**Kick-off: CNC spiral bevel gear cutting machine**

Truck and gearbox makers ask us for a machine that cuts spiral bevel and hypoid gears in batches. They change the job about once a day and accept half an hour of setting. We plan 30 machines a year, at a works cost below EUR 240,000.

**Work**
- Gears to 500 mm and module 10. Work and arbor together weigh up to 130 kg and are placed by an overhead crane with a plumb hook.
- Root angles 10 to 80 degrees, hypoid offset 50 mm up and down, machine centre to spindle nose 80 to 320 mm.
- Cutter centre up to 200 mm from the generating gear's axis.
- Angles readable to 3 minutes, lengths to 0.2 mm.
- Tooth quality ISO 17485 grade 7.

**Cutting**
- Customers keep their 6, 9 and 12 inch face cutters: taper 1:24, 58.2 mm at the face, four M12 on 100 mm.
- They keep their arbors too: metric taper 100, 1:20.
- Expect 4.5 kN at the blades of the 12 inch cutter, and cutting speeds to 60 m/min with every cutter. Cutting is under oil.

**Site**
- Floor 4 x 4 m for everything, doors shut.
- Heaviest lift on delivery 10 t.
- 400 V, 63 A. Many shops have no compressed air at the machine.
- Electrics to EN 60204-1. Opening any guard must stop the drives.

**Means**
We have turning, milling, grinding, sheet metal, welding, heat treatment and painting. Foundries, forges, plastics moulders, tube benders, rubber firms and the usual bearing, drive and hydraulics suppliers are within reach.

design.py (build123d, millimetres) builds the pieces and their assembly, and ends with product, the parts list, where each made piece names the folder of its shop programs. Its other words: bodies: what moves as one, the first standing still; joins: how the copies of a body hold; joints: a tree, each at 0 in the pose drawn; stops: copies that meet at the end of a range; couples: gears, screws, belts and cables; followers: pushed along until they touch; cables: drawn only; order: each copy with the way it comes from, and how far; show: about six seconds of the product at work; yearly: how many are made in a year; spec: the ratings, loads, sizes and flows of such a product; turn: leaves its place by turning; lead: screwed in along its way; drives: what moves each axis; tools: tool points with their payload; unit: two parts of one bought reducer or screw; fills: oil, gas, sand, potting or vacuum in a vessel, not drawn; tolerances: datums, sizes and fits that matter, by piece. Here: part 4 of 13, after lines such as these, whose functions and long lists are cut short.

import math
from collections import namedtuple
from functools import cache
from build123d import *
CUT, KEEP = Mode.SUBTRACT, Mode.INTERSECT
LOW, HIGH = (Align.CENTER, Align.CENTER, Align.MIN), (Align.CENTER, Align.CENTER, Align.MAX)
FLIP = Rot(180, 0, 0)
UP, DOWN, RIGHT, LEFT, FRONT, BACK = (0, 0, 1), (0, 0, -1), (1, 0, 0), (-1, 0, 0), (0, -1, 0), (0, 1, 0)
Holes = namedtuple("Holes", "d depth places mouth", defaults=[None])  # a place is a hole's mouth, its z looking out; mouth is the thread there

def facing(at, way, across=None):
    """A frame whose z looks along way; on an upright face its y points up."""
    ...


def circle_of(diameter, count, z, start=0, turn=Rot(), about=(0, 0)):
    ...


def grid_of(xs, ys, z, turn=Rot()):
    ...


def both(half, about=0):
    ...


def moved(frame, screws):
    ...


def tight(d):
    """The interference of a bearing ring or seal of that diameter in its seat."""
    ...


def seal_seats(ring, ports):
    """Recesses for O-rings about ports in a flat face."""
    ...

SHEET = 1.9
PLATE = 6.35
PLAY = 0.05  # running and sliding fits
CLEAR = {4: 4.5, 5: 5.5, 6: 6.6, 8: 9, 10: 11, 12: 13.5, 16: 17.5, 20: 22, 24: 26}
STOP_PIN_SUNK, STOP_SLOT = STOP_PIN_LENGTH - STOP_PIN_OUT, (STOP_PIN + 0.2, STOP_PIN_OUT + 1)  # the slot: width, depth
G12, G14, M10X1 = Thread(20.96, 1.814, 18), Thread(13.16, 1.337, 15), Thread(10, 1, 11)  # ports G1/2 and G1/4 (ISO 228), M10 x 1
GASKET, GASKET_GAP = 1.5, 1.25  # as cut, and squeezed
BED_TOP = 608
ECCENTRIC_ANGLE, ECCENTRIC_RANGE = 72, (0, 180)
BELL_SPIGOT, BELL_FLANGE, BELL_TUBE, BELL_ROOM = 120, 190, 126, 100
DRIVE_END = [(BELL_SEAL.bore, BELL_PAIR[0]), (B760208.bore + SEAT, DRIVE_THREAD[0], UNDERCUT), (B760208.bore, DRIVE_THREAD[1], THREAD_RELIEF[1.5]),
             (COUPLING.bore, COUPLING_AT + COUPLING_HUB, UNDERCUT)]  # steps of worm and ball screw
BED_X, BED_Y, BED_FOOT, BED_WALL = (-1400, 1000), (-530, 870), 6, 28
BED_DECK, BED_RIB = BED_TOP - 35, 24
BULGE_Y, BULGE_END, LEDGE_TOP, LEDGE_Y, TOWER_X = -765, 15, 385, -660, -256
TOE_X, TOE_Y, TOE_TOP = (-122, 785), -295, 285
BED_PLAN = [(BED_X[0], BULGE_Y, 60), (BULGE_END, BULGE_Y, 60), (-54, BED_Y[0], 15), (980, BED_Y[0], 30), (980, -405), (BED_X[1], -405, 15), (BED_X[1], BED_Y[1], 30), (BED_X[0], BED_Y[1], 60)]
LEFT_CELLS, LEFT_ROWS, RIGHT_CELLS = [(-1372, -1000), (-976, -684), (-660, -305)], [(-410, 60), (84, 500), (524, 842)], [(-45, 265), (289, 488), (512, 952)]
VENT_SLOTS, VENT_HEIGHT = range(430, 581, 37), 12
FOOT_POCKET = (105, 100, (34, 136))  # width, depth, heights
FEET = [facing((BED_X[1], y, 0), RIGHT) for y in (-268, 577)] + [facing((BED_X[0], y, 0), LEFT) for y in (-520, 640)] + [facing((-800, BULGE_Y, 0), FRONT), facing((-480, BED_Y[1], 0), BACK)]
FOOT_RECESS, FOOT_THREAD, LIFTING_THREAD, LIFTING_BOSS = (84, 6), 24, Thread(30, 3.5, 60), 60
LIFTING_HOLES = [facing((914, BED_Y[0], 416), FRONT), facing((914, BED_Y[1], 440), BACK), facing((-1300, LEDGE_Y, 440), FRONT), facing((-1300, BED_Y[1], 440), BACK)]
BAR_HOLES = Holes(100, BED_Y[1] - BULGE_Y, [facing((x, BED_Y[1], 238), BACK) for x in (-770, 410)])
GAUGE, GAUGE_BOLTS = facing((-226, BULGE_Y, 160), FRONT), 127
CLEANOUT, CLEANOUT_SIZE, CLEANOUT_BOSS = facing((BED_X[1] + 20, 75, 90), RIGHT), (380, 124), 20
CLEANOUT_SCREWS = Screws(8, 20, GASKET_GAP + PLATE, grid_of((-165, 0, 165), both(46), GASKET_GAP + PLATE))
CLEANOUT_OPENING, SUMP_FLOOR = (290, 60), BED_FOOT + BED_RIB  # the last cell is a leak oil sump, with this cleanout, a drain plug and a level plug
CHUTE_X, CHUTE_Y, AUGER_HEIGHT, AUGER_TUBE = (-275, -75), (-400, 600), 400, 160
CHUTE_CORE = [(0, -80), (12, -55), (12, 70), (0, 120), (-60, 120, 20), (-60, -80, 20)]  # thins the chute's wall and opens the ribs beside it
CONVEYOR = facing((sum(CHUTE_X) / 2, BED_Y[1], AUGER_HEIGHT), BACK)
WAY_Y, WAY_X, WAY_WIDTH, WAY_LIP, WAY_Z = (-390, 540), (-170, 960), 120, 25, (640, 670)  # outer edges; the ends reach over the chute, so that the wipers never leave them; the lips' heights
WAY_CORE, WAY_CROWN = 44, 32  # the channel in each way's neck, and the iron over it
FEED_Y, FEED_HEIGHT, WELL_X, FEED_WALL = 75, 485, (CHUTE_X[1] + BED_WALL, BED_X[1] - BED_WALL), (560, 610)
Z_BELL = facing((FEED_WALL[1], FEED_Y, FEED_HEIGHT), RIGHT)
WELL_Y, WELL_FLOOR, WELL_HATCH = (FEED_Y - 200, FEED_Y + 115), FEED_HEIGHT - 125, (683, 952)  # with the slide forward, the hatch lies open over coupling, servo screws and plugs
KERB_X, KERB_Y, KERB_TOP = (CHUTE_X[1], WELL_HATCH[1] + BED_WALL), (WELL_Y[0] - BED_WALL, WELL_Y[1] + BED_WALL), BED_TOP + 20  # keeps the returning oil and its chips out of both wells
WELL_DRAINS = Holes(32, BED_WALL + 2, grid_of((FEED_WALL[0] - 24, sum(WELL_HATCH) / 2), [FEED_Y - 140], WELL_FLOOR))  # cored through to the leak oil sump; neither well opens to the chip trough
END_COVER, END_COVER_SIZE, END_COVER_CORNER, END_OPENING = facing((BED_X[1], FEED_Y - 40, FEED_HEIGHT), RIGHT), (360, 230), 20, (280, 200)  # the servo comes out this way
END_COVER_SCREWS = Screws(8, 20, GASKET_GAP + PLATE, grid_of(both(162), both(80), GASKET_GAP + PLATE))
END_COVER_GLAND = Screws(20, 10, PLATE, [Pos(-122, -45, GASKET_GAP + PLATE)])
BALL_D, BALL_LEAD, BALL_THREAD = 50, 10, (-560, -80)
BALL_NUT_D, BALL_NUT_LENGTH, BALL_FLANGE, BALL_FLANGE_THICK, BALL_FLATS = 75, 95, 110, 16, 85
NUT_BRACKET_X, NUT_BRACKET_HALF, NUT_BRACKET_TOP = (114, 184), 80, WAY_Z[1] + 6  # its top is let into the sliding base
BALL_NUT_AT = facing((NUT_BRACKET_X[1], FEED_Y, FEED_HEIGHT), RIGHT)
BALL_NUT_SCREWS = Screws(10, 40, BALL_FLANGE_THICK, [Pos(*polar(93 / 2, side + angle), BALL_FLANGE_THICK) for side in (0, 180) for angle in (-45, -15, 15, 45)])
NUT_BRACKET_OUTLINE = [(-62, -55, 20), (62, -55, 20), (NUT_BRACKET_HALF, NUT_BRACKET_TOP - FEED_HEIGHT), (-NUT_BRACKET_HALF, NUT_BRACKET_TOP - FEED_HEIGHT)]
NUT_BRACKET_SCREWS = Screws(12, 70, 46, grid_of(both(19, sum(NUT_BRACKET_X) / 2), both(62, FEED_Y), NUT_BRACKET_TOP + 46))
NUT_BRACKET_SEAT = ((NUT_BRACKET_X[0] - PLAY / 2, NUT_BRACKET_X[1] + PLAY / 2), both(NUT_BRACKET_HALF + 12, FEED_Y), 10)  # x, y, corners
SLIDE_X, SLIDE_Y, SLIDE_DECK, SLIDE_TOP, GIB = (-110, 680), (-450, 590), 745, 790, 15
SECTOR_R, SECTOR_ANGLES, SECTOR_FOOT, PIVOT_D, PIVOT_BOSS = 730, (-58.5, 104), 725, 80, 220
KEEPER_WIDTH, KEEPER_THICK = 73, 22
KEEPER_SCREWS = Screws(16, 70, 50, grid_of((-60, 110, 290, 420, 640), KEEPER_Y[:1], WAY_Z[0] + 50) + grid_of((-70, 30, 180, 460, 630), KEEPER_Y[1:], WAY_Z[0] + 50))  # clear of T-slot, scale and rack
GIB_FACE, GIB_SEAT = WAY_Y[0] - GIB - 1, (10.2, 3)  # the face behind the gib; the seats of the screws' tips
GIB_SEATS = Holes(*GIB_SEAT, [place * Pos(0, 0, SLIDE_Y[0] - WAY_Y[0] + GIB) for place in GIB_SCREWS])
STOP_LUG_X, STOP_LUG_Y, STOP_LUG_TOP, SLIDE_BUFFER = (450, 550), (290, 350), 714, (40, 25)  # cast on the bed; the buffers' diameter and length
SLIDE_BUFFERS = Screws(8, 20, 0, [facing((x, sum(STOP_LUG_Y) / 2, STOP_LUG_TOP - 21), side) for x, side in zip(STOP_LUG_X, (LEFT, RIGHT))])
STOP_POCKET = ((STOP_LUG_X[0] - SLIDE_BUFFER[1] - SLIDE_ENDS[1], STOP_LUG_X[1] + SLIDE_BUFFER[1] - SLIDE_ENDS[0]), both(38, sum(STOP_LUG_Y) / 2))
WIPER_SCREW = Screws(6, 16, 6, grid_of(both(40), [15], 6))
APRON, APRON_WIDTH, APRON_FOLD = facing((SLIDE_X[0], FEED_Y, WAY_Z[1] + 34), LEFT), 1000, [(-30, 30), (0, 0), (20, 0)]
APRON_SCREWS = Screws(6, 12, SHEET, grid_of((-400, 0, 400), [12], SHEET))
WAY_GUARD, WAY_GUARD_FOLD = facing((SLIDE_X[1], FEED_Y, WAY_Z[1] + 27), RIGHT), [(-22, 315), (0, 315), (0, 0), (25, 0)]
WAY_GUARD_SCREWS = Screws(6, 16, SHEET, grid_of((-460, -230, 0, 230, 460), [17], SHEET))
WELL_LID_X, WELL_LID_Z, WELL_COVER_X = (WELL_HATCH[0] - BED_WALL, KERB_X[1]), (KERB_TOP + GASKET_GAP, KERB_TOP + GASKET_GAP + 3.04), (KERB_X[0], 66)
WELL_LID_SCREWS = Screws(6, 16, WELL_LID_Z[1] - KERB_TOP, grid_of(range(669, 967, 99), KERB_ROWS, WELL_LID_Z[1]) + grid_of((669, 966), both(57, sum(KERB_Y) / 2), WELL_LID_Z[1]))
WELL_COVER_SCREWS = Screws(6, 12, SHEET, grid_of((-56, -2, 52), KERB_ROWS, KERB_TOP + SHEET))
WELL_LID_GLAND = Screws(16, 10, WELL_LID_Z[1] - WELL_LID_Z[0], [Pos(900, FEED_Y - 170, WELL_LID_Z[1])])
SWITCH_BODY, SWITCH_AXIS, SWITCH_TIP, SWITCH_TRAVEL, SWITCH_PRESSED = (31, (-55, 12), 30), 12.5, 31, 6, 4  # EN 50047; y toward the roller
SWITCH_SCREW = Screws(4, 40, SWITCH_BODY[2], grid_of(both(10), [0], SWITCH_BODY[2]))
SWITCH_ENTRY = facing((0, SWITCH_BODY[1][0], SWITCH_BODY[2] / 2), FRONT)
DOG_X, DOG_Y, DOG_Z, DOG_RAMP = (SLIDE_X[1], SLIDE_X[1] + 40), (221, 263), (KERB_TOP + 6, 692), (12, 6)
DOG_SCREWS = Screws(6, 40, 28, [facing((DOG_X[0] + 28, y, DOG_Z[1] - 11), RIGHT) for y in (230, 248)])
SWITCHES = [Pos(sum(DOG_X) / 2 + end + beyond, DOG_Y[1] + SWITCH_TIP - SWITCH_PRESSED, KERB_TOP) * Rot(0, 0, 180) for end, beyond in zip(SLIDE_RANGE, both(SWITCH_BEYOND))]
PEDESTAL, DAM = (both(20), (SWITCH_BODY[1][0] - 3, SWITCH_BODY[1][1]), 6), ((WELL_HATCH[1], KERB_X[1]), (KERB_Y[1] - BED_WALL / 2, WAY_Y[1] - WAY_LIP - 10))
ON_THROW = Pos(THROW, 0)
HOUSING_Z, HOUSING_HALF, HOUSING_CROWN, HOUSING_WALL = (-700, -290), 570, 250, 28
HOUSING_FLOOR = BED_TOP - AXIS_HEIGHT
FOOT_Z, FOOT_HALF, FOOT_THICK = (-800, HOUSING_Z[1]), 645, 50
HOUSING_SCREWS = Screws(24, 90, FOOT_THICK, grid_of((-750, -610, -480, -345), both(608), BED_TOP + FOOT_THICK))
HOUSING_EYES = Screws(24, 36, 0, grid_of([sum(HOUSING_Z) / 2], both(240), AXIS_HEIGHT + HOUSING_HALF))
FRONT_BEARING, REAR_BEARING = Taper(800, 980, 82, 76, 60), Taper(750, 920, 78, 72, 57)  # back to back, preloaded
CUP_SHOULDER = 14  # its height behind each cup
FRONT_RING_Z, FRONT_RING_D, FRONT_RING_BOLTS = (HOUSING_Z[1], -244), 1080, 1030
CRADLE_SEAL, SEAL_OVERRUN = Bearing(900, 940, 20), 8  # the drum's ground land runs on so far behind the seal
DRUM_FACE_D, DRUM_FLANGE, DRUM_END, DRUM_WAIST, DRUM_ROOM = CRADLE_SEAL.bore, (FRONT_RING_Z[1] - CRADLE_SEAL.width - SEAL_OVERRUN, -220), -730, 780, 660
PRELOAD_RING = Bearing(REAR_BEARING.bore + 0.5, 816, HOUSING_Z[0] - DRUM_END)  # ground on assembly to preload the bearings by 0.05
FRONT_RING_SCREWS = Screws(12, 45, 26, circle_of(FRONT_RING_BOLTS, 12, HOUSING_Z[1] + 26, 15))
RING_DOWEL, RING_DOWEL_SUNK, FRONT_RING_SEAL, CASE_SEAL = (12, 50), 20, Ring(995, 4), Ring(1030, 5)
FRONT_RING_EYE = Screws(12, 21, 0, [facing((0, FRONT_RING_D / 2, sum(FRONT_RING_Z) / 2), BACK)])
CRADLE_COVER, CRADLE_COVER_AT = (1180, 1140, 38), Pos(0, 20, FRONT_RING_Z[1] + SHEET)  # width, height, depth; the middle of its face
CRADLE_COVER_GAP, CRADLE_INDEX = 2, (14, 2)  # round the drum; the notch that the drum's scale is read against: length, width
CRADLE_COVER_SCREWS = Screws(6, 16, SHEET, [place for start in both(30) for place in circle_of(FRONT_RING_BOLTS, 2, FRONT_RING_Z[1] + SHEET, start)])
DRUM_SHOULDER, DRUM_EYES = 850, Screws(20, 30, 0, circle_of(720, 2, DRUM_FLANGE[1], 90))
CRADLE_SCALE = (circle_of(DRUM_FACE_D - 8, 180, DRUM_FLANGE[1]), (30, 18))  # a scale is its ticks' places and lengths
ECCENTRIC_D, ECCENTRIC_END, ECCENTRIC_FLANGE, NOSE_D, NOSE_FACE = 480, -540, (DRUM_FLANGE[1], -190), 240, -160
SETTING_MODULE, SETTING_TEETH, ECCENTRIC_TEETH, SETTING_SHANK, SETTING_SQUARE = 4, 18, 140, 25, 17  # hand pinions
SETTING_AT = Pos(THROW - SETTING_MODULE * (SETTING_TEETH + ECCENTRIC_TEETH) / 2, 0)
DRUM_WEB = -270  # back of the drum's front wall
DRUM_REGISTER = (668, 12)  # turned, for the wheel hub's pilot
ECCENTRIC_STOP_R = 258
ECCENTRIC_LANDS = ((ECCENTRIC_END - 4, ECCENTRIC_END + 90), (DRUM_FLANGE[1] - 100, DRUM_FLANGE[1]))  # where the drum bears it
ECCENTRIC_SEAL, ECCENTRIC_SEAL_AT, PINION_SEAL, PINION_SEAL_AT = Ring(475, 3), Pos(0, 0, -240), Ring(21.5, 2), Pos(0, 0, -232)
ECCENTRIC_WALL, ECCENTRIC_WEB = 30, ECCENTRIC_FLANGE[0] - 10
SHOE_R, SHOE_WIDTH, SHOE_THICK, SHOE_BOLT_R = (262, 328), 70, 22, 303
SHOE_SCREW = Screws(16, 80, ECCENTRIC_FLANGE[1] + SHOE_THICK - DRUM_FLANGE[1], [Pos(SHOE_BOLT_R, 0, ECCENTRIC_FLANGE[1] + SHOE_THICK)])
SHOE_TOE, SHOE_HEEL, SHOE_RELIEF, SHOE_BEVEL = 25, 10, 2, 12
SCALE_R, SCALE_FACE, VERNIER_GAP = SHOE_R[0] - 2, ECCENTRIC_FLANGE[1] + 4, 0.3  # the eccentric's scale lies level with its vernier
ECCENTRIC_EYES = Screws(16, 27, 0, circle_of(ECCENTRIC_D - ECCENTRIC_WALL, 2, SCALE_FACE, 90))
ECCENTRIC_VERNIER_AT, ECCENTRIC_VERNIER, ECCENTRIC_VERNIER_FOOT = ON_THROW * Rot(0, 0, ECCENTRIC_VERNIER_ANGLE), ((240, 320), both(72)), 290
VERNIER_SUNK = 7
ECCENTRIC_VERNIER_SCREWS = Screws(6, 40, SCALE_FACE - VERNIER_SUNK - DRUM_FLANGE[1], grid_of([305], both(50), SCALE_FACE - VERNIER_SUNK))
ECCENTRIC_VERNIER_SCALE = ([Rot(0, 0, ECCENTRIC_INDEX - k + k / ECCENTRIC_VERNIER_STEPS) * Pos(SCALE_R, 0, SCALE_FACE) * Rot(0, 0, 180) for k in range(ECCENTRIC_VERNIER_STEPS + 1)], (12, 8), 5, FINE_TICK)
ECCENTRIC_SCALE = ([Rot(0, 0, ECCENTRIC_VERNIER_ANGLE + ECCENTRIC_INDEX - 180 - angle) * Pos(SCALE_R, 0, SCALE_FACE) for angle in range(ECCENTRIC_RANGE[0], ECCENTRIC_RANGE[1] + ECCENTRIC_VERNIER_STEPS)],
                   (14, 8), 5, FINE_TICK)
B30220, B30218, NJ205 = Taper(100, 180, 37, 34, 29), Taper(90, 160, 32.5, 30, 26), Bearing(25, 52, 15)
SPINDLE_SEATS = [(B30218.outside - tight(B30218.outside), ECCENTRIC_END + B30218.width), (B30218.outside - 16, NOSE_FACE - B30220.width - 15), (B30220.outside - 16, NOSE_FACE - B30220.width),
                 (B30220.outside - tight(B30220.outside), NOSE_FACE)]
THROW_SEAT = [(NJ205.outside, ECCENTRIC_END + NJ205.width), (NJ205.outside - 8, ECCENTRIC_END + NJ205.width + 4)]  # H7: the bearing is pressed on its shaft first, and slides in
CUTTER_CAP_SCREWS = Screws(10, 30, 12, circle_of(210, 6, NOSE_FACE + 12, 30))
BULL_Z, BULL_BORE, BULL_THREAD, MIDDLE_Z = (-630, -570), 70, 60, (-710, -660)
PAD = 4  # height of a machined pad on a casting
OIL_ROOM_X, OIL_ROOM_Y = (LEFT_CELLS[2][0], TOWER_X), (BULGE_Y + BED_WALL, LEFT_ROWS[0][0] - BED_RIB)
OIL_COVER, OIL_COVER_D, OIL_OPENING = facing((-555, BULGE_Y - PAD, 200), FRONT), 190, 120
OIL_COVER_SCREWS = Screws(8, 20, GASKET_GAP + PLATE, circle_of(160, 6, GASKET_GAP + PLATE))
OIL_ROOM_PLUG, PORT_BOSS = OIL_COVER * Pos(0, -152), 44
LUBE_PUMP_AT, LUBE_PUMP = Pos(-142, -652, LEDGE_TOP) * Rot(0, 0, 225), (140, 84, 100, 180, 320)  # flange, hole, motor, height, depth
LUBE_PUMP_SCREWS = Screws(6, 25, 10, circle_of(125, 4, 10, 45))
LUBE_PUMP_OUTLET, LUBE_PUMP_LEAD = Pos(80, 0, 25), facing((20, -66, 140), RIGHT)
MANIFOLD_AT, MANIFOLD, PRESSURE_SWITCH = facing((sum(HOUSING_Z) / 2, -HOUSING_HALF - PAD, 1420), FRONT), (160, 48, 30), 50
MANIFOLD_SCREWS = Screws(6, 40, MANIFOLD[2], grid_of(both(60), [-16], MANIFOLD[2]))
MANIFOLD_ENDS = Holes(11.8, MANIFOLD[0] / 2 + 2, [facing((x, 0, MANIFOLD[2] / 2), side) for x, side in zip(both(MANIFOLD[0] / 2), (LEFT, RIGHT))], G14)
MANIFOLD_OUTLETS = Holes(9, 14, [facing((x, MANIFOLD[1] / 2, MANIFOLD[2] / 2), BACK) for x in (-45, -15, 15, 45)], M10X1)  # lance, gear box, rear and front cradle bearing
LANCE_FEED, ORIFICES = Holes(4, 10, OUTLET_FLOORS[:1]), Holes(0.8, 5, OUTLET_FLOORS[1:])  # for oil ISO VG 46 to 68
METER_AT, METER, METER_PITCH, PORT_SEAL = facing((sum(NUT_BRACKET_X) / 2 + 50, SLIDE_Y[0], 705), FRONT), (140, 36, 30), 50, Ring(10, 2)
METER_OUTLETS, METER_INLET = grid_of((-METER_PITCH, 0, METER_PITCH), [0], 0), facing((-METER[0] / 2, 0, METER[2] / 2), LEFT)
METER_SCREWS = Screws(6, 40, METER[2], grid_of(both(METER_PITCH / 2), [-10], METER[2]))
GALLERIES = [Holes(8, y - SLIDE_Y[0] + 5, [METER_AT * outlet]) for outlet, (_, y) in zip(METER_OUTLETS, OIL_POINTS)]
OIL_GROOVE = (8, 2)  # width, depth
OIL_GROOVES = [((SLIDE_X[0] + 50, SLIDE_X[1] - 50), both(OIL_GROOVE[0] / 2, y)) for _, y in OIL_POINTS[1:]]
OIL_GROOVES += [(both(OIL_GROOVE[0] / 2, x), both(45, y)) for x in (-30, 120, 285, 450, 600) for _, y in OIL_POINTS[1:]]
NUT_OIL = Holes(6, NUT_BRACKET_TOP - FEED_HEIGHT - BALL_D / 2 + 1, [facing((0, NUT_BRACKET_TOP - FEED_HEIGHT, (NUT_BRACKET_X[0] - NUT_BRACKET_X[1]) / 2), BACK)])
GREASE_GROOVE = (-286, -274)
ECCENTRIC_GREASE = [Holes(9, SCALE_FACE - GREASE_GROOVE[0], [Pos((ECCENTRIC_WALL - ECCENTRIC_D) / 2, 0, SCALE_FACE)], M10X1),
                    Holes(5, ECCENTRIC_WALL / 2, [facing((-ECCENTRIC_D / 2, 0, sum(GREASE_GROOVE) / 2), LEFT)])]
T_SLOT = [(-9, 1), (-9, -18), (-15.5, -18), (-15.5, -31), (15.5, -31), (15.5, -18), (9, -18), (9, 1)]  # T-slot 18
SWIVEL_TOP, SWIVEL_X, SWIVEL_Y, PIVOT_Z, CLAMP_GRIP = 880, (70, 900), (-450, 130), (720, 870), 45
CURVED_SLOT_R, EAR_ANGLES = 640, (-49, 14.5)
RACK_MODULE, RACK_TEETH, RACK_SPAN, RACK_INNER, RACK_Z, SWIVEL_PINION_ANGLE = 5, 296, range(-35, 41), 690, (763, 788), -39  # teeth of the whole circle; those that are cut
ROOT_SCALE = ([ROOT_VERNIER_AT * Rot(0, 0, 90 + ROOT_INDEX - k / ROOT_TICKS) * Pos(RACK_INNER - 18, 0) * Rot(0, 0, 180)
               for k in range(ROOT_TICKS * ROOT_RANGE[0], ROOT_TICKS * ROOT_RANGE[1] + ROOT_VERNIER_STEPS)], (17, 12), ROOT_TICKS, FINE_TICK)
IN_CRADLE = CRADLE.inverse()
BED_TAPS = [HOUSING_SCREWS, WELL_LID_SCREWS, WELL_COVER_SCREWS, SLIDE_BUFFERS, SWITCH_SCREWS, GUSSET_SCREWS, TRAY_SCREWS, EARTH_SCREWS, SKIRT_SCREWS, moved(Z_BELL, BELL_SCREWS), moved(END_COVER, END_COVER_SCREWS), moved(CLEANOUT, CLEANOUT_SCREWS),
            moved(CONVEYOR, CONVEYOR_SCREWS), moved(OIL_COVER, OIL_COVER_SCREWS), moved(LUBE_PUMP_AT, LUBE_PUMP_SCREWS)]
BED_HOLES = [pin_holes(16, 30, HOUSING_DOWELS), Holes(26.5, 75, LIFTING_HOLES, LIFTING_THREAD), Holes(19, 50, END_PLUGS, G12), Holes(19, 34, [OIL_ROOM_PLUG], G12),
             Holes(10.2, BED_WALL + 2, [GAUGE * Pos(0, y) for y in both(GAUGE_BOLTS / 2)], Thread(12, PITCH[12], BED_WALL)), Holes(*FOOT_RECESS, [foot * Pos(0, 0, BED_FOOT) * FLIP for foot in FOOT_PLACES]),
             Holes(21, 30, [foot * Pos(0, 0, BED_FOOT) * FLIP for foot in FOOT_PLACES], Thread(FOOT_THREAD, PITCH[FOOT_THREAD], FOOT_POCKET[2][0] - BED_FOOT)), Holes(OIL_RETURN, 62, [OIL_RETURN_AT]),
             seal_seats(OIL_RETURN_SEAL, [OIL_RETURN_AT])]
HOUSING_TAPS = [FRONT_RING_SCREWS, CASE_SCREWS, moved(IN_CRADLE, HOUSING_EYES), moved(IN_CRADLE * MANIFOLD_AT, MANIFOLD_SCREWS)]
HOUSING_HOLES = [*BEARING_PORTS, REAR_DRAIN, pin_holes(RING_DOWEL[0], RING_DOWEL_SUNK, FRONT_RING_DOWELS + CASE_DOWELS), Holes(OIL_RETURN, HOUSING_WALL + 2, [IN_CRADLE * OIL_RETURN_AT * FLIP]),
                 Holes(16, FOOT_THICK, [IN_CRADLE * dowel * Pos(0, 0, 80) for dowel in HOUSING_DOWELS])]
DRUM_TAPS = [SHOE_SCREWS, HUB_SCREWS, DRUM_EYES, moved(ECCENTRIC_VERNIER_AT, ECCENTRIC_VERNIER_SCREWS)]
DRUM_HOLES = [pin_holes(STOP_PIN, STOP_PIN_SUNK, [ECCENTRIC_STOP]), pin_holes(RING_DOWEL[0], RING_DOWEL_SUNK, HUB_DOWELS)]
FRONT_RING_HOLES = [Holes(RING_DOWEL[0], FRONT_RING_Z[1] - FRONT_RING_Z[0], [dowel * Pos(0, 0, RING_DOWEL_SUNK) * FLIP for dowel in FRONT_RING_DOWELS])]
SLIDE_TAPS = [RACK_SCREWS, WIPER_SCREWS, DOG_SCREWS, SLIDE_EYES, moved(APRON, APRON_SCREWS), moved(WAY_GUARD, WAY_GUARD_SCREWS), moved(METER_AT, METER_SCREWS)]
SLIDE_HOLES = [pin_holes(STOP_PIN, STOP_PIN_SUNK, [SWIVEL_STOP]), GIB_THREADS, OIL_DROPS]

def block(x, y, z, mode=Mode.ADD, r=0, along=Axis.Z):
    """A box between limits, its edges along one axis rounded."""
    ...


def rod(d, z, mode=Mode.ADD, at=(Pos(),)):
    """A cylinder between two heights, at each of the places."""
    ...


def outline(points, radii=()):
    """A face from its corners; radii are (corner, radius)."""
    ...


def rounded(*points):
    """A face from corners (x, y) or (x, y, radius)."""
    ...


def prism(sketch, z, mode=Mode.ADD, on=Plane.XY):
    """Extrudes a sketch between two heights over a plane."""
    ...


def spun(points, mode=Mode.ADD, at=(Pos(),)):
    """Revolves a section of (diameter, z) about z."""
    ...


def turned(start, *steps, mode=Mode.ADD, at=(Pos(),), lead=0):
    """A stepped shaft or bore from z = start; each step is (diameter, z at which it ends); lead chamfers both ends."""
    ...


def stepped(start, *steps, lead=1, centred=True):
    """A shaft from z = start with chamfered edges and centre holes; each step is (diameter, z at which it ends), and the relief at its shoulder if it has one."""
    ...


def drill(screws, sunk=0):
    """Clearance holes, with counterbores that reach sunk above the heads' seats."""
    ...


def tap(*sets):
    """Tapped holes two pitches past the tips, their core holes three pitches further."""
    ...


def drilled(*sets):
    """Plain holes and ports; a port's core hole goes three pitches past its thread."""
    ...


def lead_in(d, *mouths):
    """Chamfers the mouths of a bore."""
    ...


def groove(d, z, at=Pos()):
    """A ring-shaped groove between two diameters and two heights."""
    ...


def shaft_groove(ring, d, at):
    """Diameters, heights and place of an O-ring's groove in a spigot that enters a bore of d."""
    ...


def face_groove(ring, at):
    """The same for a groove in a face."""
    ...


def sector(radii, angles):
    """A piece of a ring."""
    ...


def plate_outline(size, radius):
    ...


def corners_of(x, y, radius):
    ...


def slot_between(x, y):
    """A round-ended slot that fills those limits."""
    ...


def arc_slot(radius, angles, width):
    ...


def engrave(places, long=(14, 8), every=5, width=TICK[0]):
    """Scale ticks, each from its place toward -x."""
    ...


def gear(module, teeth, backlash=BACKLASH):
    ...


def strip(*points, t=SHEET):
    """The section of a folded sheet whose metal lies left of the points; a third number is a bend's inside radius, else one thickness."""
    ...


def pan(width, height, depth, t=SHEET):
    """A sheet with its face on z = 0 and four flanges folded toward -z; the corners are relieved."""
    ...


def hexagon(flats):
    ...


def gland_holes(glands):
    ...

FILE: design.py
# ================================================================ bed and Z axis
def bed_cores():
    """Hollows the bed: cells between ribs that are open below, the sump, the oil room in the bulge, and the pump's room over it."""
    front, back = BED_Y[0] + BED_WALL, BED_Y[1] - BED_WALL
    for x in LEFT_CELLS:
        for y in LEFT_ROWS:
            block(x, y, (0, BED_DECK), CUT, r=BED_RIB / 2)
    for x, floor in ((LEFT_CELLS[0], 0), (LEFT_CELLS[1], 0), (OIL_ROOM_X, BED_FOOT + BED_WALL)):
        block(x, (LEDGE_Y + BED_WALL, OIL_ROOM_Y[1]), (floor, BED_DECK), CUT, r=BED_RIB / 2)
        block((x[0], x[1] + 80 * bool(floor)), OIL_ROOM_Y, (floor, LEDGE_TOP - BED_WALL), CUT, r=BED_RIB / 2)
    rod(2 * HOUSING_SCREWS.d + 4, (-HOUSING_SCREWS.length - 35, -HOUSING_SCREWS.grip), at=HOUSING_SCREWS.places)  # bosses under the deck
    tower = rounded((TOWER_X + BED_WALL, OIL_ROOM_Y[0], 25), (BULGE_END - 37, OIL_ROOM_Y[0], 32), (-111, OIL_ROOM_Y[1], 25), (TOWER_X + BED_WALL, OIL_ROOM_Y[1], 25))
    for z in ((BED_FOOT + BED_WALL, LEDGE_TOP - BED_WALL), (LEDGE_TOP - PAD, BED_TOP)):
        prism(tower, z, CUT)
    block((TOWER_X, TOWER_X + 2 * BED_WALL), (-722, -672), (455, 565), CUT, r=20, along=Axis.X)  # way out for the pump's pipe and cable
    near, far, under = WELL_Y[0] - BED_WALL, WELL_Y[1] + BED_WALL, WELL_FLOOR - BED_WALL
    for x, floor in zip(RIGHT_CELLS, (0, 0, SUMP_FLOOR)):
        prism(rounded((TOE_Y + BED_WALL, floor), (back, floor), (back, BED_DECK, 20), (far, BED_DECK, 20), (far, under, 30), (near, under, 30), (near, BED_DECK, 20), (front, BED_DECK, 20),
                      (front, TOE_TOP + 22, 20), (TOE_Y + BED_WALL, TOE_TOP - 68, 140)), x, CUT, Plane.YZ)
    block(STOP_LUG_X, both(50, sum(STOP_LUG_Y) / 2), (BED_DECK - 60, BED_DECK), CUT, r=20, along=Axis.X)  # a window in the rib, so that no lump forms under the stop lug
    block((TOE_X[1] + BED_WALL, RIGHT_CELLS[2][1] - 2), (front + 2, TOE_Y + 80), (SUMP_FLOOR, TOE_TOP + 60), CUT, r=25)
    left, right, step = CHUTE_X[0], CHUTE_X[1] + 6, TOE_X[0] - BED_WALL
    prism(rounded((left, CHUTE_Y[0], 25), (step, CHUTE_Y[0], 25), (step, TOE_Y + 40, 25), (right, TOE_Y + 40, 25), (right, back, 25), (left, back, 25)), (0, AUGER_HEIGHT - AUGER_TUBE / 2), CUT)
    block((LEFT_CELLS[2][1] - 30, RIGHT_CELLS[0][0] + 30), (CHUTE_Y[1] + BED_WALL, back - 2), (AUGER_HEIGHT + 20, BED_DECK - 2), CUT, r=20, along=Axis.X)
    prism(Pos(LEFT_CELLS[2][1], AUGER_HEIGHT) * rounded(*CHUTE_CORE), (-LEFT_ROWS[0][0] - BED_RIB / 2, BED_RIB / 2 - back), CUT, Plane.XZ)
    rod(AUGER_TUBE + 2 * BED_WALL, (CHUTE_Y[0] - BED_Y[1], -BED_WALL), at=[CONVEYOR])  # the chip screw's trough and tunnel


def bed_casting():
    middle = sum(CHUTE_X) / 2
    with BuildPart() as toe:  # room for the operator's feet
        prism(rounded((BULGE_Y, 0), (TOE_Y, 0), (TOE_Y, TOE_TOP - 90, 120), (BED_Y[0], TOE_TOP), (BULGE_Y, TOE_TOP)), TOE_X, on=Plane.YZ)
        prism(rounded((TOE_X[0], TOE_Y), (BED_PLAN[2][0] + 6, BED_Y[0] - 18), (TOE_X[1], BED_Y[0] - 18), (TOE_X[1], TOE_Y, 40)), (0, TOE_TOP), KEEP)
    with BuildPart() as bed:
        prism(rounded(*BED_PLAN), (BED_FOOT, BED_TOP))
        block((BED_X[0], TOWER_X), (BULGE_Y, LEDGE_Y), (LEDGE_TOP, BED_TOP), CUT)
        add(toe.part, mode=CUT)
        bed_cores()
        with Locations(*[(BULGE_END, BULGE_Y, z) for z in VENT_SLOTS]):  # air for the pump's motor
            Box(185, 200, VENT_HEIGHT, mode=CUT)
        rod(LUBE_PUMP[0] + 4, (-PAD, 0), at=[LUBE_PUMP_AT])
        rod(LUBE_PUMP[1], (-BED_WALL, 0), CUT, [LUBE_PUMP_AT])
        rod(OIL_COVER_D, (-PAD, 0), at=[OIL_COVER])
        rod(PORT_BOSS, (-PAD, 0), at=[OIL_ROOM_PLUG])
        rod(OIL_OPENING, (-PAD - BED_WALL, 0), CUT, [OIL_COVER])
        for y, side in zip(WAY_Y, (1, -1)):  # box ways
            prism(outline([(y, WAY_Z[1]), (y, WAY_Z[0]), (y + side * WAY_LIP, WAY_Z[0]), (y + side * WAY_LIP, BED_TOP), (y + side * WAY_WIDTH, BED_TOP), (y + side * WAY_WIDTH, WAY_Z[1])]), WAY_X, on=Plane.YZ)
            for x in RIGHT_CELLS:
                channel = slot_between(both(WAY_CORE / 2, y + side * (WAY_LIP + WAY_WIDTH) / 2), (BED_DECK - WAY_CORE, WAY_Z[1] - WAY_CROWN))
                prism(channel, (max(x[0], WAY_X[0] + BED_WALL), min(x[1], WAY_X[1] - BED_WALL)), CUT, Plane.YZ)
        block(STOP_LUG_X, STOP_LUG_Y, (BED_TOP, STOP_LUG_TOP), r=8)
        block(KERB_X, KERB_Y, (BED_TOP, KERB_TOP), r=6)
        block(*DAM, (BED_TOP, KERB_TOP), r=6)
        for switch in SWITCHES:
            prism(rounded(*corners_of(*PEDESTAL)), (BED_TOP - KERB_TOP, 0), on=Plane(switch))
        for x, top in (((WELL_X[0], FEED_WALL[0]), KERB_TOP), ((FEED_WALL[1] - PAD, WELL_X[1]), KERB_TOP - BED_WALL), (WELL_HATCH, KERB_TOP)):  # wells of ball screw and servo
            block(x, WELL_Y, (WELL_FLOOR, top), CUT, r=12)
        rod(BELL_FLANGE, (-PAD, 0), at=[Z_BELL])
        turned(FEED_WALL[0] - FEED_WALL[1], (BELL_SPIGOT, 0), mode=CUT, at=[Z_BELL])
        block((WELL_X[1], BED_X[1]), both(END_OPENING[0] / 2, END_COVER.position.Y), both(END_OPENING[1] / 2, FEED_HEIGHT), CUT, r=12, along=Axis.X)
        prism(outline([(CHUTE_X[0], BED_TOP), (middle - 70, AUGER_HEIGHT), (middle + 70, AUGER_HEIGHT), (CHUTE_X[1], BED_TOP)]), [-y for y in CHUTE_Y], CUT, Plane.XZ)
        rod(AUGER_TUBE + 4, (CHUTE_Y[0] - BED_Y[1], 0), CUT, [CONVEYOR])
        drilled(WELL_DRAINS, BAR_HOLES)
        prism(plate_outline(CLEANOUT_SIZE, 30), (-CLEANOUT_BOSS, 0), on=Plane(CLEANOUT))
        block((RIGHT_CELLS[2][1], BED_X[1] + CLEANOUT_BOSS), both(CLEANOUT_OPENING[0] / 2, FEED_Y), both(CLEANOUT_OPENING[1] / 2, CLEANOUT.position.Z), CUT, r=20, along=Axis.X)
        rod(LIFTING_BOSS, (-100, -BED_WALL + 1), at=LIFTING_HOLES)
        for foot in FEET:
            prism(rounded(*[(x, BED_FOOT) for x in both(FOOT_POCKET[0] / 2 + 22)], *[(-x, FOOT_POCKET[2][1] + 22, 40) for x in both(FOOT_POCKET[0] / 2 + 22)]), (-FOOT_POCKET[1] - 22, -BED_WALL + 1), on=Plane(foot))
            prism(Pos(0, sum(FOOT_POCKET[2]) / 2) * plate_outline((FOOT_POCKET[0], FOOT_POCKET[2][1] - FOOT_POCKET[2][0]), 22), (-FOOT_POCKET[1], 0), CUT, Plane(foot))
    return bed.part


def make_bed():
    with BuildPart() as bed:
        add(bed_casting())
        lead_in(BELL_SPIGOT, Z_BELL)
        drilled(*BED_HOLES)
        tap(*BED_TAPS)
    return bed.part


@cache
def make_levelling_foot():
    with BuildPart() as foot:
        turned(0, (80, 10), (24, 90), lead=1)
        hand_square((72, 90))
    return foot.part

def make_oil_gauge():
    with BuildPart() as gauge:
        with BuildSketch():
            SlotOverall(GAUGE_BOLTS + 48, 44, rotation=90)
        extrude(amount=14)
        chamfer(gauge.edges().group_by(Axis.Z)[-1], 4)
        block(both(8), both(50), (10, 14), CUT, r=7)
        rod(12, (-21, 0), at=grid_of([0], both(GAUGE_BOLTS / 2), 0))
        for y in both(GAUGE_BOLTS / 2):
            prism(Pos(0, y) * hexagon(17), (14, 19))
    return gauge.part


@cache
def make_drain_plug():
    with BuildPart() as plug:
        turned(-14, (G12.d, 0), (28, 4), lead=1)
        prism(hexagon(19), (4, 13))
    return plug.part


def cover(size, radius, screws, gap=0):
    with BuildPart() as plate:
        prism(plate_outline(size, radius), (gap, screws.grip))
        drill(screws)
    return plate.part


def gasket(outside, opening, screws, z=0, pins=None):
    """A flat seal on a face at z."""
    with BuildPart() as seal:
        prism(outside, (z, z + GASKET))
        prism(opening, (z, z + GASKET), CUT)
        rod(CLEAR[screws.d], (-screws.length, 0), CUT, screws.places)
        if pins:
            drilled(pins)
    return seal.part


def make_cleanout_cover():
    return cover(CLEANOUT_SIZE, 30, CLEANOUT_SCREWS, GASKET_GAP)


def make_cleanout_gasket():
    return gasket(plate_outline(CLEANOUT_SIZE, 30), plate_outline(CLEANOUT_OPENING, 20), CLEANOUT_SCREWS)


def make_bed_end_cover():
    with BuildPart() as plate:
        add(cover(END_COVER_SIZE, END_COVER_CORNER, END_COVER_SCREWS, GASKET_GAP))
        rod(END_COVER_GLAND.d, (-PLATE, 0), CUT, END_COVER_GLAND.places)
    return plate.part


def make_end_cover_gasket():
    return gasket(plate_outline(END_COVER_SIZE, END_COVER_CORNER), plate_outline(END_OPENING, 12), END_COVER_SCREWS)


def make_oil_room_cover():
    with BuildPart() as plate:
        rod(OIL_COVER_D, (GASKET_GAP, OIL_COVER_SCREWS.grip))
        drill(OIL_COVER_SCREWS)
    return plate.part


def make_oil_room_gasket():
    return gasket(*[Face(Wire.make_circle(d / 2)) for d in (OIL_COVER_D, OIL_OPENING)], OIL_COVER_SCREWS)


def make_lube_pump():
    """Gear pump on a stem under its motor, with a strainer at its foot and a relief valve inside."""
    flange, hole, motor, height, depth = LUBE_PUMP
    outlet, lead = LUBE_PUMP_OUTLET.position, LUBE_PUMP_LEAD.position
    with BuildPart() as pump:
        turned(-depth, (hole - 14, 50 - depth), (hole - 40, -10), (hole - 4, 0), (flange, LUBE_PUMP_SCREWS.grip), (motor - 20, 30), (motor, height), lead=4)
        prism(slot_between((0, outlet.X + 14), both(14)), (0, outlet.Z))
        block(both(lead.X), (lead.Y - 14, 0), both(25, lead.Z), r=5, along=Axis.Y)  # terminal box
        drilled(Holes(8, outlet.Z - 3, [LUBE_PUMP_OUTLET], G14))
        drill(LUBE_PUMP_SCREWS)
    return pump.part


def make_well_lid():
    with BuildPart() as lid:
        block(WELL_LID_X, KERB_Y, WELL_LID_Z, r=6)
        drill(WELL_LID_SCREWS)
        gland_holes(WELL_LID_GLAND)
    return lid.part


def make_well_gasket():
    return gasket(rounded(*corners_of(WELL_LID_X, KERB_Y, 6)), rounded(*corners_of(WELL_HATCH, WELL_Y, 12)), WELL_LID_SCREWS, KERB_TOP)


def make_well_cover():
    """Roofs the end of the ball screw's well that the sliding base leaves when it goes back."""
    with BuildPart() as roof:
        block(WELL_COVER_X, KERB_Y, (KERB_TOP, KERB_TOP + SHEET), r=6)
        drill(WELL_COVER_SCREWS)
    return roof.part


@cache
def make_slide_buffer():
    with BuildPart() as buffer:
        turned(-SLIDE_BUFFERS.length, (SLIDE_BUFFERS.d, 0), SLIDE_BUFFER, lead=1)
    return buffer.part


def make_ball_screw():
    with BuildPart() as screw:
        stepped(BALL_THREAD[0], *DRIVE_END)
    return screw.part


def make_ball_nut():
    with BuildPart() as nut:
        turned(BALL_FLANGE_THICK - BALL_NUT_LENGTH, (BALL_NUT_D, 0), (BALL_FLANGE, BALL_FLANGE_THICK), lead=0.8)
        Box(BALL_FLANGE, BALL_FLATS, 2 * BALL_NUT_LENGTH, mode=KEEP)
        rod(BALL_D + 0.4, both(BALL_NUT_LENGTH), CUT)
        drill(BALL_NUT_SCREWS)
        drilled(NUT_OIL)
    return nut.part


def make_nut_bracket():
    length = NUT_BRACKET_X[1] - NUT_BRACKET_X[0]
    with BuildPart() as bracket:
        prism(rounded(*NUT_BRACKET_OUTLINE), (-length, 0))
        turned(-length, (BALL_NUT_D, 0), mode=CUT, lead=1)
        tap(BALL_NUT_SCREWS, moved(BALL_NUT_AT.inverse(), NUT_BRACKET_SCREWS))
        drilled(NUT_OIL, seal_seats(PORT_SEAL, NUT_OIL.places))
    return bracket.part


def sliding_base_casting():
    with BuildPart() as slide:
        block(SLIDE_X, SLIDE_Y, (WAY_Z[0], SLIDE_DECK))
        prism(sector((PIVOT_D, SECTOR_R), SECTOR_ANGLES), (SECTOR_FOOT, SLIDE_TOP))
        rod(PIVOT_BOSS - 10, (SECTOR_FOOT, SLIDE_TOP))
        block(SLIDE_X, (GIB_FACE, WAY_Y[1] + PLAY / 2), WAY_Z, CUT)
        for x in ((-80, 85), (215, 420), (444, 650)):  # cored between the ways
            for y in ((-245, -90), (90 if x[0] < 0 else -66, 255)):
                block(x, y, (WAY_Z[1], SLIDE_DECK - 25), CUT, r=25)
        block(*STOP_POCKET, (WAY_Z[1], SLIDE_DECK - 25), CUT, r=12)
    return slide.part


def make_sliding_base():
    with BuildPart() as slide:
        add(sliding_base_casting())
        prism(rounded(*corners_of(*NUT_BRACKET_SEAT)), (WAY_Z[1], NUT_BRACKET_TOP), CUT)
        for x, y in OIL_GROOVES:
            prism(slot_between(x, y), (WAY_Z[1], WAY_Z[1] + OIL_GROOVE[1]), CUT)
        spun([(2 * (CURVED_SLOT_R + u), SLIDE_TOP + v) for u, v in T_SLOT], CUT)
        groove((2 * RACK_INNER, 2 * SECTOR_R + 10), (RACK_Z[0], SLIDE_TOP))  # the rack's seat
        rod(PIVOT_D, (PIVOT_Z[0], SLIDE_TOP), CUT)
        drill(KEEPER_SCREWS, 110)
        drill(NUT_BRACKET_SCREWS, 80)
        drilled(*GALLERIES, *SLIDE_HOLES)
        tap(*SLIDE_TAPS)
        engrave(*ROOT_SCALE)
    return slide.part


def make_metering_block():
    """Three piston distributors that feed the galleries through ports in the block's back."""
    with BuildPart() as meter:
        Box(*METER, align=LOW)
        drilled(Holes(4, METER[0] - 15, [METER_INLET], M10X1), Holes(3, METER[2] / 2, [outlet * FLIP for outlet in METER_OUTLETS]), seal_seats(PORT_SEAL, [outlet * FLIP for outlet in METER_OUTLETS]))
        for outlet in METER_OUTLETS:
            prism(outlet * hexagon(12), (METER[2], METER[2] + 6))
        drill(METER_SCREWS)
    return meter.part


@cache
def make_limit_switch():
    width, y, height = SWITCH_BODY
    with BuildPart() as switch:
        block(both(width / 2), y, (0, height), r=2, along=Axis.Y)
        drilled(Holes(4.3, height, SWITCH_SCREW.places), Holes(20, 9, [SWITCH_ENTRY]), Holes(8.2, 15, [facing((0, y[1], SWITCH_AXIS), BACK)]))
    return switch.part


@cache
def make_switch_plunger():
    with BuildPart() as plunger:
        rod(8, (4, SWITCH_TIP - 6.6), at=[facing((0, 0, SWITCH_AXIS), BACK)])
        rod(11, both(2, SWITCH_AXIS), at=[Pos(0, SWITCH_TIP - 5.5)])
    return plunger.part


def dog_outline():
    (left, right), (back, crest), (run, rise) = DOG_X, DOG_Y, DOG_RAMP
    return [(left, back), (right, back), (right, crest - rise), (right - run, crest), (left + run, crest), (left, crest - rise)]


def make_switch_dog():
    with BuildPart() as dog:
        prism(outline(dog_outline()), DOG_Z)
        drill(DOG_SCREWS, DOG_X[1] - DOG_X[0])
    return dog.part


def keeper(which):
    """Holds the sliding base down under a way's lip."""
    side, edge = (1, -1)[which], WAY_Y[which]
    inner = edge + side * (WAY_LIP - 2)
    with BuildPart() as bar:
        block(SLIDE_X, (inner, inner - side * KEEPER_WIDTH), (WAY_Z[0] - KEEPER_THICK, WAY_Z[0]))
        block(SLIDE_X, (inner, edge - side * 2), (WAY_Z[0] - PLAY, WAY_Z[0]), CUT)
        rod(KEEPER_SCREWS.d, (-100, 0), CUT, KEEPER_SCREWS.places)
    return bar.part


def make_front_keeper():
    return keeper(0)


def make_rear_keeper():
    return keeper(1)


def make_gib():
    with BuildPart() as gib:
        block(SLIDE_X, (WAY_Y[0] - GIB, WAY_Y[0] - PLAY / 2), (WAY_Z[0] + 0.2, WAY_Z[1] - 0.2))
        drilled(GIB_SEATS)
    return gib.part


@cache
def make_wiper():
    with BuildPart() as wiper:
        prism(outline([(0.05, 9), (3, 0), (25, 0), (25, 6), (6, 6)]), both(WAY_WIDTH / 2), on=Plane.YZ)
        drill(WIPER_SCREW)
    return wiper.part


def make_apron():
    """Sheds chips and oil past the wipers into the chute."""
    with BuildPart() as apron:
        prism(strip(*APRON_FOLD), both(APRON_WIDTH / 2), on=Plane.YZ)
        drill(APRON_SCREWS)
    return apron.part


def make_way_guard():
    """Covers the ways and the limit switches behind the sliding base."""
    with BuildPart() as guard:
        prism(strip(*WAY_GUARD_FOLD), both(APRON_WIDTH / 2), on=Plane.YZ)
        drill(WAY_GUARD_SCREWS)
    return guard.part


# ================================================================ cradle
def housing_outline(inset=0):
    half, floor = HOUSING_HALF - inset, HOUSING_FLOOR + inset
    return rounded((-half, floor), (half, floor), (half, half, HOUSING_CROWN - inset), (-half, half, HOUSING_CROWN - inset))


def housing_casting():
    back, front = HOUSING_Z
    front_seat, rear_seat = front - FRONT_BEARING.width, back + REAR_BEARING.width
    with BuildPart() as housing:
        prism(housing_outline(), HOUSING_Z)
        block(both(FOOT_HALF), (HOUSING_FLOOR, HOUSING_FLOOR + FOOT_THICK), FOOT_Z, r=20, along=Axis.Y)
        prism(housing_outline(HOUSING_WALL), (back + 45, front - 45), CUT)  # cored room
        for size, z, rib in ((FRONT_BEARING, (front_seat - 20, front), 320), (REAR_BEARING, (back, rear_seat + 20), 32)):  # bearing bosses, tied to the four walls
            rod(size.outside + 90, z)
            block(both(rib / 2), (HOUSING_FLOOR, HOUSING_HALF), z)
            block(both(HOUSING_HALF), both(rib / 2), z)
        turned(back, (REAR_BEARING.outside - tight(REAR_BEARING.outside), rear_seat), (REAR_BEARING.outside - 2 * CUP_SHOULDER, rear_seat + 30), (FRONT_BEARING.outside - 2 * CUP_SHOULDER, front_seat),
               (FRONT_BEARING.outside - tight(FRONT_BEARING.outside), front), mode=CUT)
        rod(70, (-70, 0), at=moved(IN_CRADLE, HOUSING_EYES).places)
        prism(plate_outline(MANIFOLD, 6), (-PAD, 0), on=Plane(IN_CRADLE * MANIFOLD_AT))
    return housing.part


def make_cradle_housing():
    with BuildPart() as housing:
        add(housing_casting())
        lead_in(FRONT_BEARING.outside, Pos(0, 0, HOUSING_Z[1]))
        lead_in(REAR_BEARING.outside, Pos(0, 0, HOUSING_Z[0]) * FLIP)
        drill(moved(IN_CRADLE, HOUSING_SCREWS))
        drilled(*HOUSING_HOLES)
        tap(*HOUSING_TAPS)
    return housing.part


def make_oil_manifold():
    """Shares the pump's oil among four tubes; orifices meter the three with open ends, and keep up the pressure for the spray nozzle and the switch."""
    with BuildPart() as manifold:
        Box(*MANIFOLD, align=LOW)
        drilled(MANIFOLD_ENDS)
        drilled(MANIFOLD_OUTLETS)
        drilled(LANCE_FEED, ORIFICES)
        drill(MANIFOLD_SCREWS)
    return manifold.part


@cache
def make_pressure_switch():
    with BuildPart() as switch:
        turned(-12, (G14.d, 0), (23, PRESSURE_SWITCH), lead=1)
        prism(hexagon(24), (0, 18))
        rod(4, (-12, 6), CUT)
    return switch.part


def make_front_bearing_ring():
    """Covers the front bearing and carries the cradle's seal."""
    back, face = FRONT_RING_Z
    with BuildPart() as ring:
        turned(back, (FRONT_RING_D, face), lead=3)
        turned(back, (CRADLE_SEAL.bore + 10, face - CRADLE_SEAL.width), (CRADLE_SEAL.outside - tight(CRADLE_SEAL.outside), face), mode=CUT)
        lead_in(CRADLE_SEAL.outside, Pos(0, 0, face))
        groove(*face_groove(FRONT_RING_SEAL, Pos(0, 0, back) * FLIP))
        drill(FRONT_RING_SCREWS, 20)
        drilled(*FRONT_RING_HOLES)
        tap(FRONT_RING_EYE, CRADLE_COVER_SCREWS)
    return ring.part


def make_cradle_cover():
    """Faces the cradle housing, close round the drum: it keeps chips from the lip seal, the ring's screws and the partition's seal."""
    with BuildPart() as blank:
        pan(*CRADLE_COVER)
    opening, sheet = DRUM_FACE_D + 2 * CRADLE_COVER_GAP, (FRONT_RING_Z[1], FRONT_RING_Z[1] + SHEET)
    with BuildPart() as cover:
        add(CRADLE_COVER_AT * blank.part)
        rod(opening, sheet, CUT)
        block((-opening / 2 - CRADLE_INDEX[0], 0), both(CRADLE_INDEX[1] / 2), sheet, CUT)
        drill(CRADLE_COVER_SCREWS)
    return cover.part


def make_preload_ring():
    """The wheel hub presses it against the rear bearing's cone."""
    with BuildPart() as ring:
        turned(0, (PRELOAD_RING.outside, PRELOAD_RING.width), lead=1)
        rod(PRELOAD_RING.bore, (0, PRELOAD_RING.width), CUT)
    return ring.part


def drum_cores():
    """Hollows the drum: the gear room, the crescent beside the eccentric with two ribs, and the relief between the eccentric's lands."""
    rod(DRUM_ROOM, (DRUM_END, ECCENTRIC_END), CUT)
    with BuildSketch(mode=Mode.PRIVATE) as crescent:
        Circle(DRUM_ROOM / 2)
        with Locations(ON_THROW):
            Circle(ECCENTRIC_D / 2 + 36, mode=CUT)
        with Locations((0, -150), (0, 150)):
            Rectangle(DRUM_ROOM, 24, mode=CUT)
        fillet(crescent.vertices().filter_by(lambda v: abs(v.Y) > 1), 16)
    prism(crescent.sketch, (ECCENTRIC_END, DRUM_WEB), CUT)
    rod(ECCENTRIC_D + 6, (ECCENTRIC_LANDS[0][1], ECCENTRIC_LANDS[1][0]), CUT, [ON_THROW])
    rod(ECCENTRIC_D - 30, (BULL_Z[0] - 25, ECCENTRIC_END), CUT, [ON_THROW])  # the bull gear's sweep


def drum_casting():
    with BuildPart() as drum:
        stepped(DRUM_END, (REAR_BEARING.bore + tight(REAR_BEARING.bore), HOUSING_Z[0] + REAR_BEARING.width), (DRUM_WAIST, HOUSING_Z[1] - FRONT_BEARING.width),
                (FRONT_BEARING.bore + tight(FRONT_BEARING.bore), HOUSING_Z[1]), (DRUM_SHOULDER, DRUM_FLANGE[0]), (DRUM_FACE_D, DRUM_FLANGE[1]), lead=2, centred=False)
        drum_cores()
        for z in ECCENTRIC_LANDS:
            rod(ECCENTRIC_D, z, CUT, [ON_THROW])
    return drum.part


def make_cradle_drum():
    face = DRUM_FLANGE[1]
    with BuildPart() as drum:
        add(drum_casting())
        lead_in(ECCENTRIC_D, ON_THROW * Pos(0, 0, face))
        rod(DRUM_REGISTER[0], (DRUM_END, DRUM_END + DRUM_REGISTER[1]), CUT)
        lead_in(DRUM_REGISTER[0], Pos(0, 0, DRUM_END) * FLIP)
        rod(SETTING_SHANK, (DRUM_WEB, face), CUT, [SETTING_AT])
        lead_in(SETTING_SHANK, SETTING_AT * Pos(0, 0, face))
        drilled(*DRUM_HOLES)
        tap(*DRUM_TAPS)
        engrave(*CRADLE_SCALE)
    return drum.part


def eccentric_core():
    """The section of the room beside the spindle's and the throw shaft's bosses."""
    with BuildSketch(mode=Mode.PRIVATE) as core:
        Circle(ECCENTRIC_D / 2 - ECCENTRIC_WALL)
        with Locations(ON_THROW):
            Circle(NOSE_D / 2, mode=CUT)
        Circle(NJ205.outside / 2 + 22, mode=CUT)
        fillet(core.vertices().filter_by(lambda v: abs(v.Y) > 1), 16)
    return core.sketch


def make_eccentric():
    """Carries the cutter spindle; a groove behind its toothed flange runs over the stop pin."""
    rim = SETTING_MODULE * (ECCENTRIC_TEETH - 4)
    with BuildPart() as eccentric:
        turned(ECCENTRIC_END, (ECCENTRIC_D - PLAY, ECCENTRIC_FLANGE[1] - 5), lead=3)
        prism(eccentric_core(), (ECCENTRIC_END, ECCENTRIC_WEB), CUT)
        rod(rim, ECCENTRIC_FLANGE)
        rod(2 * SCALE_R, (ECCENTRIC_FLANGE[1], SCALE_FACE))
        rod(NOSE_D, (ECCENTRIC_FLANGE[1], NOSE_FACE), at=[ON_THROW])
        turned(ECCENTRIC_END, *SPINDLE_SEATS, mode=CUT, at=[ON_THROW])
        lead_in(B30218.outside, ON_THROW * Pos(0, 0, ECCENTRIC_END) * FLIP)
        lead_in(B30220.outside, ON_THROW * Pos(0, 0, NOSE_FACE))
        turned(ECCENTRIC_END, *THROW_SEAT, mode=CUT)
        groove(*shaft_groove(ECCENTRIC_SEAL, ECCENTRIC_D, ECCENTRIC_SEAL_AT))
        groove(both(2 * OIL_GROOVE[1], ECCENTRIC_D), GREASE_GROOVE)
        prism(arc_slot(ECCENTRIC_STOP_R, (-ECCENTRIC_RANGE[1], -ECCENTRIC_RANGE[0]), STOP_SLOT[0]), (ECCENTRIC_FLANGE[0], ECCENTRIC_FLANGE[0] + STOP_SLOT[1]), CUT)
        drilled(*ECCENTRIC_GREASE)
        tap(moved(ON_THROW, CUTTER_CAP_SCREWS), ECCENTRIC_EYES)
        engrave(*ECCENTRIC_SCALE)
        prism(Face(gear(SETTING_MODULE, ECCENTRIC_TEETH).outer_wire(), [Wire.make_circle(rim / 2 - 1)]), ECCENTRIC_FLANGE)
    return eccentric.part


def vernier_outline(limits, radius, mode):
    """A rectangle with one edge on the arc of its scale."""
    with BuildSketch(mode=Mode.PRIVATE) as sketch:
        add(outline([corner[:2] for corner in corners_of(*limits, 0)]))
        with Locations(Rot(0, 0, 180)):
            Circle(radius, mode=mode)
    return sketch.sketch


def make_eccentric_vernier():
    """Stands on the drum, and reaches over the eccentric's teeth to its scale."""
    (x, y), (floor, flange) = ECCENTRIC_VERNIER, ECCENTRIC_FLANGE
    with BuildPart() as vernier:
        prism(vernier_outline(ECCENTRIC_VERNIER, SCALE_R + VERNIER_GAP, CUT), (floor, SCALE_FACE))
        block((x[0], ECCENTRIC_VERNIER_FOOT), y, (floor, flange + VERNIER_GAP), CUT)
        drill(ECCENTRIC_VERNIER_SCREWS, VERNIER_SUNK)
        engrave(*ECCENTRIC_VERNIER_SCALE)
    return vernier.part


@cache
def make_clamp_shoe():
    """Stands on its heel and presses the eccentric's flange with its toe."""
    (toe, heel), (floor, flange), top = SHOE_R, ECCENTRIC_FLANGE, ECCENTRIC_FLANGE[1] + SHOE_THICK
    with BuildPart() as shoe:
        prism(outline([(toe, flange), (toe + SHOE_TOE, flange), (toe + SHOE_TOE, floor + SHOE_RELIEF), (heel - SHOE_HEEL, floor + SHOE_RELIEF), (heel - SHOE_HEEL, floor), (heel, floor), (heel, top),
                       (toe + SHOE_BEVEL, top), (toe, top - SHOE_BEVEL)]), both(SHOE_WIDTH / 2), on=Plane.XZ)
        drill(SHOE_SCREW)
    return shoe.part


def hand_square(z):
    """The square that takes the setting crank."""
    with Locations(*circle_of(SETTING_SQUARE + 20, 4, min(z))):
        Box(20, 40, abs(z[1] - z[0]), align=LOW, mode=CUT)
